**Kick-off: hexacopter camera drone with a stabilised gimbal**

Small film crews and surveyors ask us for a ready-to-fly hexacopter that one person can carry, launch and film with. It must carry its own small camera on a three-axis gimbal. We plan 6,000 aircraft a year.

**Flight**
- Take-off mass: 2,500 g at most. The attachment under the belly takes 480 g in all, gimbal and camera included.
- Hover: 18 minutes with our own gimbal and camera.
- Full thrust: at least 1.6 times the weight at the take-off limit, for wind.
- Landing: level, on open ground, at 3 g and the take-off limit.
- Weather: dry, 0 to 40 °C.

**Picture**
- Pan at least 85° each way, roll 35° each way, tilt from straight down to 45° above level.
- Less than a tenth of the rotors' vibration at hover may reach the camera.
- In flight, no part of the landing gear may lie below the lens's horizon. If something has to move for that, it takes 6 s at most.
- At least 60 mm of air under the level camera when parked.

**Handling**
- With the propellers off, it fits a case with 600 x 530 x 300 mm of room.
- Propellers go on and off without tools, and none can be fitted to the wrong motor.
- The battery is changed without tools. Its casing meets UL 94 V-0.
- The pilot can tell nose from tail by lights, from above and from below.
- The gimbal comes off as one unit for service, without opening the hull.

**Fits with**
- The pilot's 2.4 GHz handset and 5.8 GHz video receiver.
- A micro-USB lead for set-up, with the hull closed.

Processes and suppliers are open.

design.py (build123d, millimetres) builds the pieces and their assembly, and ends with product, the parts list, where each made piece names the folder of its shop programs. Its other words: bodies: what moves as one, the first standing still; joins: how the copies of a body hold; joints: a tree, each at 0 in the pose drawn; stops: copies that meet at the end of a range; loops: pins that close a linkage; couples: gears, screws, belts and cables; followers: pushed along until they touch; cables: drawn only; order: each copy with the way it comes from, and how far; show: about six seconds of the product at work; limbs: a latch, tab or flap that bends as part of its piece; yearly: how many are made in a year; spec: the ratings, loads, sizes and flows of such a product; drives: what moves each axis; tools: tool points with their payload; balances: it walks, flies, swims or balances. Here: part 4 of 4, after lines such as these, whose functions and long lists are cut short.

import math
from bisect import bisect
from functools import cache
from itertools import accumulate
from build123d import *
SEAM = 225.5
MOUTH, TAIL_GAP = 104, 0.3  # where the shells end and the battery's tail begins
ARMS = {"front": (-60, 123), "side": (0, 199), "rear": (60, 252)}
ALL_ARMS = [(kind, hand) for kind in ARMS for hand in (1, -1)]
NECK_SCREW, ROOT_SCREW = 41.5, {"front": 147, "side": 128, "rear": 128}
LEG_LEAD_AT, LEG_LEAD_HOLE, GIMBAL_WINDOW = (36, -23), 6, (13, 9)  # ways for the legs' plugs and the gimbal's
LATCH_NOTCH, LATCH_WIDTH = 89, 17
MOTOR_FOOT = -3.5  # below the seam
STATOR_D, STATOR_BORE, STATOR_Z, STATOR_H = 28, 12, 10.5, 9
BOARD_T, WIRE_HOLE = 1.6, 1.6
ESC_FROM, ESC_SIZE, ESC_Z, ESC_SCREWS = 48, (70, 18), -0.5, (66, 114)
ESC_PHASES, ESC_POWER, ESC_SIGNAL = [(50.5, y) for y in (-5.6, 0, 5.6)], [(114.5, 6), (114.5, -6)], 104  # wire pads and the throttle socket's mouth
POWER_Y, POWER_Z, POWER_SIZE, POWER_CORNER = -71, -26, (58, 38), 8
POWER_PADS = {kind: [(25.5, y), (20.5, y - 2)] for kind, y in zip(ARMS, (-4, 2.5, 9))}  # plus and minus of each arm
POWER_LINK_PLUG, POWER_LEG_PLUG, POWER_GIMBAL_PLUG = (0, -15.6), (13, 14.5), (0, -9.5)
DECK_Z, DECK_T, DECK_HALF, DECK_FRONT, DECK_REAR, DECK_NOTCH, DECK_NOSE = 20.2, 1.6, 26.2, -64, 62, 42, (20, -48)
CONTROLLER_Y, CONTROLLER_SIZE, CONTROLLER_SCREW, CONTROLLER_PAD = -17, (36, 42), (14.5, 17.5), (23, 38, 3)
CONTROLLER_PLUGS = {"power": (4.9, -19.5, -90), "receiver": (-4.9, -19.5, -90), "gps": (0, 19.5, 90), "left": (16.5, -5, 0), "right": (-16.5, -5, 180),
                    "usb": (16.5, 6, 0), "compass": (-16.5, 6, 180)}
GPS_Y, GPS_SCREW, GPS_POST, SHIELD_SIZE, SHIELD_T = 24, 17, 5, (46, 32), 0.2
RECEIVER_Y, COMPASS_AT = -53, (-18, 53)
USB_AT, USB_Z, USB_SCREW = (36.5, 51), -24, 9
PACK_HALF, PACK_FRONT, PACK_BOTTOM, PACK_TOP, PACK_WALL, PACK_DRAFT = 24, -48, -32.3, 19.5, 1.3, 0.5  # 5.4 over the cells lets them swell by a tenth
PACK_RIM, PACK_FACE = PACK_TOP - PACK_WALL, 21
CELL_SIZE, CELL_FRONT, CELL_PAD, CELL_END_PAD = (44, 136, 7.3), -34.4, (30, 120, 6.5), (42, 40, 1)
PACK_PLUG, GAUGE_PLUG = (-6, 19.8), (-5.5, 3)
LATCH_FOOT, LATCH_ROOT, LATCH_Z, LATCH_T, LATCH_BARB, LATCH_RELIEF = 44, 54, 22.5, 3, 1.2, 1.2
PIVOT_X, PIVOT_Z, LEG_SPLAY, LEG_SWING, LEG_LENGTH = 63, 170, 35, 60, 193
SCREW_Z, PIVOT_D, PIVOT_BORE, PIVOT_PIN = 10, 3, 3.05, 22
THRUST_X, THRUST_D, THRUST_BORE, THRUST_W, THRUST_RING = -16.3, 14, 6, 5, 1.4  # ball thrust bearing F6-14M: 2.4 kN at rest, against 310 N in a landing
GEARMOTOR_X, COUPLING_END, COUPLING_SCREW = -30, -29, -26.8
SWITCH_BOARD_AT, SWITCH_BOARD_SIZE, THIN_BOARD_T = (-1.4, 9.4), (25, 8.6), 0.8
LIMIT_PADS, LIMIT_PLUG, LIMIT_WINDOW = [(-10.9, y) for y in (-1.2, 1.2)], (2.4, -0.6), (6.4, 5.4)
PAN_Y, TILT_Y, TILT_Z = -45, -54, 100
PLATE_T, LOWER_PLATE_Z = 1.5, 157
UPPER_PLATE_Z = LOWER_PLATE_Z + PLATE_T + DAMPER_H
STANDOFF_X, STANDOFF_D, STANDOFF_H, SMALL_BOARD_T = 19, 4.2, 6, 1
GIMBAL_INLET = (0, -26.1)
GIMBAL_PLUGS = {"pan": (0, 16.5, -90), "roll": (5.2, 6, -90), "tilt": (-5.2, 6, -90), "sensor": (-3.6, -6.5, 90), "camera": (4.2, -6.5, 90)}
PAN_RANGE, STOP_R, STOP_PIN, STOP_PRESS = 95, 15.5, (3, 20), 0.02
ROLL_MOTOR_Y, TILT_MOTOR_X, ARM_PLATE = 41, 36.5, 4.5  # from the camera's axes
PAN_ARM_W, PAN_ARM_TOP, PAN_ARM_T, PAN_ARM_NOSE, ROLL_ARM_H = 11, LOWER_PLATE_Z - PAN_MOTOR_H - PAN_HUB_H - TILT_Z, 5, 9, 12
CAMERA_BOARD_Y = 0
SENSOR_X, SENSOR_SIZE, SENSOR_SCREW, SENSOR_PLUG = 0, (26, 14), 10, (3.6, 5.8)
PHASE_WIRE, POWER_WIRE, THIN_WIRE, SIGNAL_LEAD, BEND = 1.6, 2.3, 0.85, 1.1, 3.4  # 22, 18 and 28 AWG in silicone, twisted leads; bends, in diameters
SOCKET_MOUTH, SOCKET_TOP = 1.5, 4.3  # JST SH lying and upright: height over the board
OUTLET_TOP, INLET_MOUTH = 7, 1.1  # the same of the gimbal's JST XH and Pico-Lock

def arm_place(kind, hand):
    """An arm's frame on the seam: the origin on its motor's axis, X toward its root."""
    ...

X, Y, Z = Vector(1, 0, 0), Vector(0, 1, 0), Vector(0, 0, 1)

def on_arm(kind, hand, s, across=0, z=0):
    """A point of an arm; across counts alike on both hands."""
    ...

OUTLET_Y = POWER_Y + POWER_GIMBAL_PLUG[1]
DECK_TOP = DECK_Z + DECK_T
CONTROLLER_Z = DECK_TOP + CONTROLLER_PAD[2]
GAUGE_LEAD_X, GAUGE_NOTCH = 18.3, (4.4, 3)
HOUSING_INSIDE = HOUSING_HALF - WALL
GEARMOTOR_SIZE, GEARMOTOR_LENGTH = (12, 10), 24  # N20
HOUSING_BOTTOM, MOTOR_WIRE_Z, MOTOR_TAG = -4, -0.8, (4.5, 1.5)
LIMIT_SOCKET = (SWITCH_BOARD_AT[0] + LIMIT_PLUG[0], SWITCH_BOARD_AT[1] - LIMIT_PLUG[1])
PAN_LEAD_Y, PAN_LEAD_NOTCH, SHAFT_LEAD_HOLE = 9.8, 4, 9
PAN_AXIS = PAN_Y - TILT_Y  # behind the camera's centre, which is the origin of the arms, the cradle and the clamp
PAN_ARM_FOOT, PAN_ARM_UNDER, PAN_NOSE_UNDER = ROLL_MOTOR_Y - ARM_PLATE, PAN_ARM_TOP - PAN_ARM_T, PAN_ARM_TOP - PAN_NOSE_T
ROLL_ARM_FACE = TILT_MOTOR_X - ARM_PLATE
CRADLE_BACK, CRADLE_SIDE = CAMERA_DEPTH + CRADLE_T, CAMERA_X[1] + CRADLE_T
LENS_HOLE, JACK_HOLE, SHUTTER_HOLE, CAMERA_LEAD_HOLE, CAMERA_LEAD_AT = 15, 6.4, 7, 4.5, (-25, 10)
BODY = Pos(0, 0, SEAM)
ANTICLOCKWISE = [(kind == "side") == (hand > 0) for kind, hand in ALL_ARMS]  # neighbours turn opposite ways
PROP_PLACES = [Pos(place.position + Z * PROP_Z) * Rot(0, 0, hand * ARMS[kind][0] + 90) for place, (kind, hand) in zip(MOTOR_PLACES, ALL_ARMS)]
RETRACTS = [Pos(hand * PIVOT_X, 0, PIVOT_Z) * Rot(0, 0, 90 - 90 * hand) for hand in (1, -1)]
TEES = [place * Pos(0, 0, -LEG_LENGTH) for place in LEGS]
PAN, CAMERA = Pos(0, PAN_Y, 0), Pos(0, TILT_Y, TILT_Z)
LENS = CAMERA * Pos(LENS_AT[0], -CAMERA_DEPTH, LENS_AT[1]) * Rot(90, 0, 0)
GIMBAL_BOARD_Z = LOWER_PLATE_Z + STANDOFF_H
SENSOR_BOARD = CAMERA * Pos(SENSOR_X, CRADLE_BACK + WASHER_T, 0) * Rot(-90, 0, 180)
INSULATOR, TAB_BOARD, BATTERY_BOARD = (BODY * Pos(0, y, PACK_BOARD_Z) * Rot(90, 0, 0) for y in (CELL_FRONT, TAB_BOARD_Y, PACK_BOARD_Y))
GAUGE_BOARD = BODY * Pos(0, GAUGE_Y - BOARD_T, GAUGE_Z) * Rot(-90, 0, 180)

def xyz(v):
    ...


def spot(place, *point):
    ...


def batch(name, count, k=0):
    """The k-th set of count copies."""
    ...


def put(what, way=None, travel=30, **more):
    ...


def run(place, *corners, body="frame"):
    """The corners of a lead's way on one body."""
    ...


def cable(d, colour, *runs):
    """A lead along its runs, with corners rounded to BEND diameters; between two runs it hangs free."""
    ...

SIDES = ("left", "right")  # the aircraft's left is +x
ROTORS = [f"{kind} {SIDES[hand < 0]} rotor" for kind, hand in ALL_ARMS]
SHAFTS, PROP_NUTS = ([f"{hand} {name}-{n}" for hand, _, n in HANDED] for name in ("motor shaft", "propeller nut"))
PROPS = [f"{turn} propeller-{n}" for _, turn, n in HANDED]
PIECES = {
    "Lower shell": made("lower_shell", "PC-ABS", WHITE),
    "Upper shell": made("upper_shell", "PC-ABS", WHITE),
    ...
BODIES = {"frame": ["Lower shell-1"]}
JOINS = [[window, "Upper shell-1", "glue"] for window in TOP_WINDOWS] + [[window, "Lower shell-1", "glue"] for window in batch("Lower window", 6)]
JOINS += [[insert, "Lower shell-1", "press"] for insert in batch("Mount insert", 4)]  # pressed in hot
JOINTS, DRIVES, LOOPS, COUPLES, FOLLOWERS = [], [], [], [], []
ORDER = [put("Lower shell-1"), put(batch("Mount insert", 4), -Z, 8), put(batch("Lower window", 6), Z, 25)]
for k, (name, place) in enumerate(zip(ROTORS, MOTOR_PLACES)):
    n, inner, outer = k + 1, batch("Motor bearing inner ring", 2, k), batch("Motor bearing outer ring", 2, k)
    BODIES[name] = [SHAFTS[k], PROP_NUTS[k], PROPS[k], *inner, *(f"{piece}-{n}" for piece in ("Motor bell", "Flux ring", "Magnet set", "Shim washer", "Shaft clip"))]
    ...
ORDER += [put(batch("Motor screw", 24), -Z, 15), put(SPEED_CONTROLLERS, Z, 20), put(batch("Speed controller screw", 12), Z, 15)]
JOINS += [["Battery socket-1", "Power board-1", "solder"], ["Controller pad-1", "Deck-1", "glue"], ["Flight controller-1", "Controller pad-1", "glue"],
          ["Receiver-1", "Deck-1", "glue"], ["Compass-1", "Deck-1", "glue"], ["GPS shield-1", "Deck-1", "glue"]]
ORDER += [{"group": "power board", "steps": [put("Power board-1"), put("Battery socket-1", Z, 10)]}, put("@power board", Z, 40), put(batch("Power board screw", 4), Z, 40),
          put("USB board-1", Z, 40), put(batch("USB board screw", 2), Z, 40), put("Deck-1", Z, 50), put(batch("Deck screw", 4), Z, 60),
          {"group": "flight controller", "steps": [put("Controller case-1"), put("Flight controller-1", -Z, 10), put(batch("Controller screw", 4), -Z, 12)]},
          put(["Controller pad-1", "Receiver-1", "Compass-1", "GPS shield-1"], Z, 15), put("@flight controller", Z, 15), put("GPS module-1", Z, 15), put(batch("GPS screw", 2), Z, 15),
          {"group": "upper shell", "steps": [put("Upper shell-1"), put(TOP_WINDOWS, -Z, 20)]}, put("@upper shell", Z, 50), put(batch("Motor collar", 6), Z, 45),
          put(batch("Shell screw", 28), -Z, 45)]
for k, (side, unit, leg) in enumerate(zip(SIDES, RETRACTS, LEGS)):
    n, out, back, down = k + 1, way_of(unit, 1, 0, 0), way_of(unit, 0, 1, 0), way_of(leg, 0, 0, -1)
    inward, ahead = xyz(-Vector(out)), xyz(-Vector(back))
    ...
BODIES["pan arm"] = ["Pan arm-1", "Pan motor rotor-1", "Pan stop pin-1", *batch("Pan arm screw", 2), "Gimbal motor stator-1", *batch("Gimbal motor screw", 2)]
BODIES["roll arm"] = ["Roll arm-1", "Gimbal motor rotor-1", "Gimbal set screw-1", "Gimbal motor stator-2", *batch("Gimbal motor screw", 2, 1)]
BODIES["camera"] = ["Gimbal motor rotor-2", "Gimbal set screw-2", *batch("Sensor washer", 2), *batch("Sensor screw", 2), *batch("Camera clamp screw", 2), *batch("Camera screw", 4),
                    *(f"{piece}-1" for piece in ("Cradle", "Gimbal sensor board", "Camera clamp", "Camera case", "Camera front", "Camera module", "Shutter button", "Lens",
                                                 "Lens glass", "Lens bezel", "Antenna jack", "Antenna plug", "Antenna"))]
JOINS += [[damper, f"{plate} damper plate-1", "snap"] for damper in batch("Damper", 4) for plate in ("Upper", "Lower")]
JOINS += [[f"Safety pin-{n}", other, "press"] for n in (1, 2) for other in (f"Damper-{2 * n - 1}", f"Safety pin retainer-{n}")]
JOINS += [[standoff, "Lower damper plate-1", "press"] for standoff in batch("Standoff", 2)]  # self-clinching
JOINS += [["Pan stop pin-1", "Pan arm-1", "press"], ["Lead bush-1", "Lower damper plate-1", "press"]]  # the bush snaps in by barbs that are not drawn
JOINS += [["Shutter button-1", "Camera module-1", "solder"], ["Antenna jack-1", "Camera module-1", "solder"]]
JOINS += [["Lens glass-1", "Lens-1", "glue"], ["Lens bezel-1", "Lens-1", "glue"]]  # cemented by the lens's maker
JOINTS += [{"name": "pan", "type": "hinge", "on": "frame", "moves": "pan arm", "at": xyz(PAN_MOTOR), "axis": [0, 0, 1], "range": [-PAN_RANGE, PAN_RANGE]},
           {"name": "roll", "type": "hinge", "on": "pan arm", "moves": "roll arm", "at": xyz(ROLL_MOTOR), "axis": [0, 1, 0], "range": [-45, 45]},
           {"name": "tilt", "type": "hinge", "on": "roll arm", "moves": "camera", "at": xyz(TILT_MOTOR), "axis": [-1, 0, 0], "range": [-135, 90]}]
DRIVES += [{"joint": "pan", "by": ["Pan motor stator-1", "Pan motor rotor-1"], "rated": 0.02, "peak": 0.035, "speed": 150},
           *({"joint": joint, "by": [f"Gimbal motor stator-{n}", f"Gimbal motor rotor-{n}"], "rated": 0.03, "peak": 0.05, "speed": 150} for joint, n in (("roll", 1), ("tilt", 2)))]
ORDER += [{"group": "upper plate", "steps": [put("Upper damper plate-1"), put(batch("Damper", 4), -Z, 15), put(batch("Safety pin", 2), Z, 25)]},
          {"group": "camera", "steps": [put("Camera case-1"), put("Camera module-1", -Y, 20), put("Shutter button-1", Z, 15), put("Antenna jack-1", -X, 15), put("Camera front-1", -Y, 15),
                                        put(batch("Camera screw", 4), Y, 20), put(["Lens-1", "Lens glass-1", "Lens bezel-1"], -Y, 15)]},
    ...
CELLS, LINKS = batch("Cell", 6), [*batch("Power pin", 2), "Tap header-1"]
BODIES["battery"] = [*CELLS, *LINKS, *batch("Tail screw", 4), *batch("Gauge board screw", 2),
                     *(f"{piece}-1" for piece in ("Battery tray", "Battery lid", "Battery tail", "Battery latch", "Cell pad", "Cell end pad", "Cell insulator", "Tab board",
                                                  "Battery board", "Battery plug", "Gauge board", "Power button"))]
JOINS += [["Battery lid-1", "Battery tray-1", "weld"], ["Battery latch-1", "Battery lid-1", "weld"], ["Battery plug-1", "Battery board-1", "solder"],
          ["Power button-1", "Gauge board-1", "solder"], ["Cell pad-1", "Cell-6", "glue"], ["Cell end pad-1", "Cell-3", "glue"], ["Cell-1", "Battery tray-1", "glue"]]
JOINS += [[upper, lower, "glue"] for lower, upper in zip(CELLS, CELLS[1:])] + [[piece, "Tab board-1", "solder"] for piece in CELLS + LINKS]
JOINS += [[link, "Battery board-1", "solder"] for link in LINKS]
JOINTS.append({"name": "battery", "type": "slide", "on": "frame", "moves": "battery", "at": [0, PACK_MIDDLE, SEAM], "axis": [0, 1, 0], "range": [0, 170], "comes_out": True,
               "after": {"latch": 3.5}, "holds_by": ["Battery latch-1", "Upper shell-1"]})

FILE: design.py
LATCH = {"name": "latch", "of": "Battery latch-1", "box": [[-LATCH_WIDTH, LATCH_ROOT + 0.5, PACK_TOP + 1], [LATCH_WIDTH, MOUTH, 35]],
         "at": [0, LATCH_ROOT + 0.5, SEAM + LATCH_Z + LATCH_T / 2], "axis": [-1, 0, 0], "range": [0, 3.5]}
ORDER += [{"group": "gauge", "steps": [put("Gauge board-1"), put("Power button-1", Y, 8)]},
          {"group": "battery tail", "steps": [put("Battery tail-1"), put("@gauge", -Y, 40), put(batch("Gauge board screw", 2), -Y, 30)]},
          {"group": "battery board", "steps": [put("Battery board-1"), put("Battery plug-1", -Y, 8)]},
          {"group": "tab board", "steps": [put("Tab board-1"), put(LINKS, -Y, 5)]},
          {"group": "cell stack", "steps": [put(CELLS[0]), *(put(cell, Z, 10) for cell in CELLS[1:]), put("Cell end pad-1", Y, 5), put("Cell insulator-1", -Y, 8),
                                            put("@tab board", -Y, 8), put("@battery board", -Y, 8)]},
          {"group": "battery lid", "steps": [put("Battery lid-1"), put("Battery latch-1", Z, 15)]},
          {"group": "battery", "steps": [put("Battery tray-1"), put("@cell stack", Z, 55), put("Cell pad-1", Z, 10), put("@battery lid", Z, 40), put("@battery tail", Y, 15),
                                         put(batch("Tail screw", 4), Y, 35)]},
          put("@battery", Y, 170)]
for k, name in enumerate(ROTORS):
    ORDER += [{"group": f"{name} propeller", "steps": [put(PROP_NUTS[k]), put(PROPS[k], -Z, 15)]}, put(f"@{name} propeller", Z, 20)]

# ---- Leads
ESC_TOP, POWER_TOP, CONTROLLER_MOUTH = ESC_Z + BOARD_T, POWER_Z + BOARD_T, CONTROLLER_Z + BOARD_T + SOCKET_MOUTH
COIL_Z, PHASE_Z, THROTTLE_Z = MOTOR_FOOT + STATOR_Z - 2, 2, 5
POWER_HEIGHTS, ARM_ENDS = (-11.2, -8.5), {"front": 152, "side": 195, "rear": 218}  # where the power wires run, and where they leave the arms
REAR_WAYS = [((43, -24), (41, -47)), ((39, -24), (36.5, -45))]  # between the deck and the shell screw
GIMBAL_MOUTH, MOTOR_RIM, LANE = GIMBAL_BOARD_Z - SOCKET_MOUTH, 1.8, 1.2
ROLL_LOOP, ROLL_LOOP_FROM, TILT_LOOP = 17, math.radians(125), 11  # the roll loop hangs free for 145 degrees: 43 mm of lead between ends that are never more than 34 apart
SHAFT_LANES = {"roll": (0.8, 0.8), "tilt": (-0.8, 0.8), "sensor": (-0.8, -0.8), "camera": (0.8, -0.8)}  # in the pan shaft's bore


def controller_mouth(name):
    return CONTROLLER_PLUGS[name][0], CONTROLLER_Y + CONTROLLER_PLUGS[name][1], CONTROLLER_MOUTH


def arm_leads(kind, hand):
    """Three phase wires, the two power wires and the throttle lead of one speed controller."""
    arm = arm_place(kind, hand)
    for way, (s, y), colour in zip((-1, 0, 1), ESC_PHASES, ("black", "red", "yellow")):
        yield cable(PHASE_WIRE, colour, run(BODY * arm, (9 - abs(way), 4.5 * way, COIL_Z), (13, 3.6 * way, PHASE_Z), (28, 2.2 * way, PHASE_Z),
                                            (NECK_SCREW, 6.2 * way or 3.7, PHASE_Z + 1), (s, y, ESC_TOP + 0.6)))
    for (s, across), (x, y), z, round_deck, colour in zip(ESC_POWER, POWER_PADS[kind], POWER_HEIGHTS, REAR_WAYS, ("red", "black")):
        in_arm = [spot(arm, *corner) for corner in ((s, across, ESC_Z), (s, across, z), (ARM_ENDS[kind], across, z))]
        in_hull = [(*corner, z) for corner in round_deck if kind == "rear"] + [(x, POWER_Y + y, z), (x, POWER_Y + y, POWER_TOP)]
        yield cable(POWER_WIRE, colour, run(BODY, *in_arm, *((hand * x, y, z) for x, y, z in in_hull)))
    x, y, z = controller_mouth(SIDES[hand < 0])
    y, beside, aside = y + 2 * (list(ARMS).index(kind) - 1), hand * (DECK_HALF + 3.4), 4.5 if kind == "front" else -4.5
    in_arm = [(ARM_ENDS[kind] + 10, aside, THROTTLE_Z), (ESC_SIGNAL + 8.5, aside, THROTTLE_Z), *((ESC_SIGNAL + s, 0, ESC_TOP + SOCKET_MOUTH) for s in (4, 0))]
    yield cable(SIGNAL_LEAD, "white", run(BODY, (x, y, z), (beside, y, z), (beside + hand * 2 * (kind == "side"), y, THROTTLE_Z), *(on_arm(kind, hand, *p) for p in in_arm)))


def deck_leads():
    """From the flight controller to power board, receiver, GPS, compass and USB; the receiver's aerials are taped into the nose, one across and one upright."""
    link, receiver, gps, compass, usb = (controller_mouth(name) for name in ("power", "receiver", "gps", "compass", "usb"))
    link_y, can_z, gps_z, compass_z = POWER_Y + POWER_LINK_PLUG[1], DECK_TOP + 3.6, DECK_TOP + GPS_POST - 1.4, DECK_TOP + 1.9
    yield cable(SIGNAL_LEAD, "grey", run(BODY, link, (link[0], -42, DECK_TOP + 7), (link[0], DECK_FRONT - 2, DECK_TOP + 7), (0, link_y, 5), (0, link_y, POWER_TOP + SOCKET_TOP)))
    for pin, colour in zip((-1.5, -0.5, 0.5, 1.5), ("red", "black", "white", "yellow")):
        yield cable(THIN_WIRE, colour, run(BODY * Pos(pin, 0, 0), receiver, (receiver[0], -40, receiver[2]), (receiver[0], RECEIVER_Y + 7, can_z)))
    yield cable(SIGNAL_LEAD, "grey", run(BODY, gps, (0, 5, gps[2]), (0, 9.5, gps_z), (0, GPS_Y - 6.1, gps_z)))
    yield cable(SIGNAL_LEAD, "grey", run(BODY, compass, (-25, *compass[1:]), (-25, 34, DECK_TOP + 3.4), (COMPASS_AT[0], 42, compass_z), (COMPASS_AT[0], COMPASS_AT[1] - 4.5, compass_z)))
    yield cable(SIGNAL_LEAD, "grey", run(BODY, usb, (28.5, *usb[1:]), (31, 20, 12), (*USB_AT, -8), (*USB_AT, USB_Z + BOARD_T)))
    for x, *ends in ((9, (14, -97, 5), (-14, -99.5, 5)), (-9, (-9, -98, 0), (-9, -99, -26))):
        yield cable(SIGNAL_LEAD, "black", run(BODY, (x, RECEIVER_Y - 7, can_z), (x, -72, can_z), *ends))


def leg_leads(hand, unit):
    """Two wires through the belly to the socket in the housing's side, and two from the end switches to the motor's tags."""
    pad_x, face, tag_x = SWITCH_BOARD_AT[0] + LIMIT_PADS[0][0], THIN_BOARD_T - HOUSING_INSIDE, GEARMOTOR_X - GEARMOTOR_LENGTH - MOTOR_TAG[1] / 2
    (hole_x, hole_y), (socket_x, socket_z) = LEG_LEAD_AT, LIMIT_SOCKET
    for way, colour in ((-1, "red"), (1, "black")):
        aside, pad_z, back_y = way / 2, SWITCH_BOARD_AT[1] + way * abs(LIMIT_PADS[0][1]), face + 1.5 + way / 2
        plug, lane_x, rise = (hand * POWER_LEG_PLUG[0] + aside, POWER_Y + POWER_LEG_PLUG[1]), hand * 31 + aside, -hand * aside
        lane = [(*plug, POWER_TOP + SOCKET_TOP), (*plug, rise - 2), (lane_x, -53, rise - 2), (lane_x, hand * hole_y - 9, rise - 4)]
        outside = [(hole_x - PIVOT_X + hand * aside, hole_y - hand * aside, z) for z in (SEAM - PIVOT_Z - 4 + rise, socket_z)]
        outside += [(socket_x + hand * aside, y, socket_z) for y in (hole_y - hand * aside, -HOUSING_INSIDE - SOCKET_TOP)]
        yield cable(THIN_WIRE, colour, run(unit, *(spot(unit.inverse() * BODY, *corner) for corner in lane), *outside))
        under = [(x, y, MOTOR_WIRE_Z) for x, y in ((pad_x, back_y), (THRUST_X - 2 + way / 2, 0.6 * way), (COUPLING_END, 0.6 * way), (tag_x, way * MOTOR_TAG[0]))]
        yield cable(THIN_WIRE, colour, run(unit, (pad_x, face, pad_z), (pad_x, back_y, pad_z - 1.5), *under, (tag_x, way * MOTOR_TAG[0], SCREW_Z - 0.75)))


def gimbal_leads():
    """Three wires hang slack from the socket in the belly. Four leads twist in the pan shaft; those that go on lie in a loose loop round the roll shaft,
    and two of them in another round the tilt shaft."""
    inlet_z = GIMBAL_BOARD_Z - INLET_MOUTH
    for pin in (-1, 0, 1):
        yield cable(SIGNAL_LEAD, "black", run(Pos(), (2.5 * pin, OUTLET_Y, SEAM + POWER_Z - OUTLET_TOP), (2.5 * pin, OUTLET_Y, UPPER_PLATE_Z + 10),
                                              (1.5 * pin, OUTLET_Y - 3, inlet_z), (1.5 * pin, PAN_Y + GIMBAL_INLET[1], inlet_z)))
    for x in (-0.7, 0.7):  # the pan motor's phases, and its encoder
        yield cable(SIGNAL_LEAD, "black", run(PAN, (x, GIMBAL_PLUGS["pan"][1], GIMBAL_MOUTH), (x, PAN_LEAD_Y, GIMBAL_MOUTH), (x, PAN_LEAD_Y, LOWER_PLATE_Z)))
    beside, roll_y, tilt_x = PAN_ARM_W / 2 + LANE, ROLL_MOTOR_Y + MOTOR_RIM, TILT_MOTOR_X + MOTOR_RIM
    socket, (hole_x, hole_z) = spot(CAMERA.inverse() * SENSOR_BOARD, *SENSOR_PLUG, BOARD_T + SOCKET_MOUTH), CAMERA_LEAD_AT
    cos, sin = math.cos(ROLL_LOOP_FROM), math.sin(ROLL_LOOP_FROM)
    for lane, (name, (x, y)) in enumerate(SHAFT_LANES.items()):
        step = lane * LANE
        low, gap_y, arm_x, cradle_x = PAN_NOSE_UNDER - max(step, LANE), PAN_ARM_FOOT - step, ROLL_ARM_FACE - 1.4 - step, CRADLE_SIDE + 6 - step
        to_roll_loop = [(-beside, 15, low), (-beside, 25 - step / 2, low), (-beside, gap_y, 26 - step),
                        *((ROLL_LOOP * cos + back * sin, gap_y, ROLL_LOOP * sin - back * cos) for back in (3.6, 0))]
        to_tilt_loop = [(arm_x, gap_y, -8.8), (arm_x, 12, -TILT_LOOP), (arm_x, -4, -TILT_LOOP)]
        on_pan_arm, on_roll_arm, on_camera = {
            "roll": ([(beside, 15, low), (beside, 25, low), (beside, roll_y, 19), (beside, roll_y, 11.5)], [], []),
            "tilt": (to_roll_loop, [(TILT_MOTOR_X - 10, gap_y, -7.4), (tilt_x, 19, -7), (tilt_x, 11, -7)], []),
            "sensor": (to_roll_loop, to_tilt_loop, [(cradle_x, socket.Y, TILT_LOOP), (socket.X, socket.Y, TILT_LOOP), socket]),
            "camera": (to_roll_loop, to_tilt_loop, [(cradle_x, socket.Y - 1.5, TILT_LOOP), (hole_x, socket.Y - 1.5, hole_z), (hole_x, CAMERA_BOARD_Y + SMALL_BOARD_T, hole_z)])}[name]
        runs = [run(PAN, (*GIMBAL_PLUGS[name][:2], GIMBAL_MOUTH), (x, y, GIMBAL_MOUTH), (x, y, LOWER_PLATE_Z - 1.5)),
                run(CAMERA, (x, PAN_AXIS + y, PAN_ARM_TOP), (x, PAN_AXIS + y, low), *on_pan_arm, body="pan arm")]
        if on_roll_arm:
            runs.append(run(CAMERA, (0, gap_y, -ROLL_LOOP), (6, gap_y, -ROLL_LOOP), *on_roll_arm, body="roll arm"))
        if on_camera:
            runs.append(run(CAMERA, (cradle_x, -4, TILT_LOOP), *on_camera, body="camera"))
        yield cable(SIGNAL_LEAD, "black", *runs)


def gauge_leads():
    """The pairs of supply, bus and button, beside the foam under the battery's lid."""
    start, end = spot(BODY.inverse() * BATTERY_BOARD, *PACK_PLUG, BOARD_T + SOCKET_MOUTH), spot(BODY.inverse() * GAUGE_BOARD, *GAUGE_PLUG, -SOCKET_MOUTH)
    z = PACK_RIM - 0.6
    for aside, colour in ((1.1, "red"), (0, "grey"), (-1.1, "yellow")):
        yield cable(THIN_WIRE, colour, run(BODY * Pos(aside, 0, 0), start, (start.X, start.Y, z), (start.X, CELL_FRONT - aside, z), (GAUGE_LEAD_X, CELL_FRONT - aside, z),
                                           (GAUGE_LEAD_X, MOUTH + 3 + aside / 2, z), (end.X, end.Y, 10 + aside), end, body="battery"))


# Rails
#   22.2 V, 50 A: six cells, through the tab board, the battery board's fuses, shunts and switches and the XT60 pair, to the power board, which clamps surges.
#     The button on the tail boots the monitor from the lowest cell; held again, it opens the switches, which stops every drive.
#     The battery is charged out of the aircraft, through the same plug
#   5 V, 3 A: a fused step-down converter on the power board, for flight controller, receiver, GPS and compass (0.5 A)
#   5 V, 3 A: a second one, for the two leg motors alone (1.2 A at stall)
#   12 V, 3 A: a third, for gimbal and camera (2.4 A at peak), through a JST XH socket in the belly and a Pico-Lock plug, both for 3 A
#   3.3 V: a step-down converter on the gimbal controller (70 mA), a regulator on the flight controller (60 mA) and the cell monitor's own (20 mA)
# Drivers and inputs
#   Rotor motors, 15 A peak in the winding: a speed controller each, with a 15 A fuse and 220 uF; three phase wires, a red and a black wire from the power board,
#     a throttle lead from the flight controller. Each holds what it draws from the battery to 8 A by its shunt (full thrust takes 7), so six and the converters stay within 50 A.
#     They have no encoder or brake: the controller reads the back-EMF. Codes on the throttle lead flash the arms' lamps for arming, GPS and a low battery
#   Leg motors, 0.7 A peak: a ZXBM5210 each on the power board; two wires to the plug of the end switches, and two on to the motor
#   Gimbal motors, 0.4 A rated and 0.7 A peak in the winding: a DRV8313 each on the gimbal controller; a three-core lead each, those of roll and tilt through the hollow pan shaft
#   Pan encoder: 3.3 V and a pulse width, on the pan motor's plug. Stops keep the leads from winding up when the power is off
#   Gimbal sensor and camera: I2C and 12 V from the gimbal controller, through the pan shaft and a slack loop at roll and tilt
#   Receiver (with telemetry back to the pilot), GPS, compass and USB: a socket each on the flight controller. Button and charge lamps: three pairs from the battery board
CABLES = [*(lead for arm in ALL_ARMS for lead in arm_leads(*arm)), *deck_leads(), *leg_leads(1, RETRACTS[0]), *leg_leads(-1, RETRACTS[1]), *gimbal_leads(), *gauge_leads()]

SPIN = lambda turns: {name: 360 * turns * (1 if turn else -1) for name, turn in zip(ROTORS, ANTICLOCKWISE)}
product = {
    "name": "Camera hexacopter with three-axis gimbal",
    "yearly": 6000,
    "pieces": PIECES, "bodies": BODIES, "joins": JOINS, "joints": JOINTS, "drives": DRIVES, "loops": LOOPS, "couples": COUPLES, "followers": FOLLOWERS, "limbs": [LATCH],
    "stops": [{"joint": "battery", "at": 0, "between": ["Battery tray-1", "Lower shell-1"]},
              *({"joint": "pan", "at": way * PAN_RANGE, "between": ["Pan stop pin-1", stop]} for way, stop in zip((1, -1), batch("Pan stop", 2)))],
    "cables": CABLES, "order": ORDER, "balances": True,
    "tools": [{"on": "Gimbal mount-1", "at": [0, PAN_Y, UPPER_PLATE_Z], "payload_kg": 0.48},  # the mount's whole load, of which gimbal and camera are 265 g
              {"on": "Lens-1", "at": xyz(spot(LENS, 0, 0, 18)), "payload_kg": 0}],
    "show": [{"move": SPIN(2), "seconds": 1, "steady": True}, {"light": True, "seconds": 0.2},
             {"move": {**SPIN(6), "left leg": LEG_SWING, "right leg": LEG_SWING}, "seconds": 1.5, "steady": True},
             {"move": {**SPIN(9), "pan": 60, "tilt": -60}, "seconds": 1.1, "steady": True},
             {"move": {**SPIN(12), "pan": -60, "roll": 25, "tilt": -20}, "seconds": 1.1, "steady": True},
             {"move": {**SPIN(16), "pan": 0, "roll": 0, "tilt": 0, "left leg": 0, "right leg": 0}, "seconds": 1.5, "steady": True}],
    "spec": {"grams": 2285, "size": [None, None, 270], "volts": 22.2, "watts": 290, "run_hours": 0.3,  # 2,020 g with battery, and 265 g of gimbal and camera
             "loads": [{"on": "Tee-1", "newtons": 37, "way": [0, 0, 1], "at": xyz(TEES[0])},  # a landing at 3 g and the take-off limit of 2,500 g
                       {"on": PROP_NUTS[2], "newtons": 9, "way": [0, 0, 1], "at": xyz(PROP_PLACES[2])}]},
}
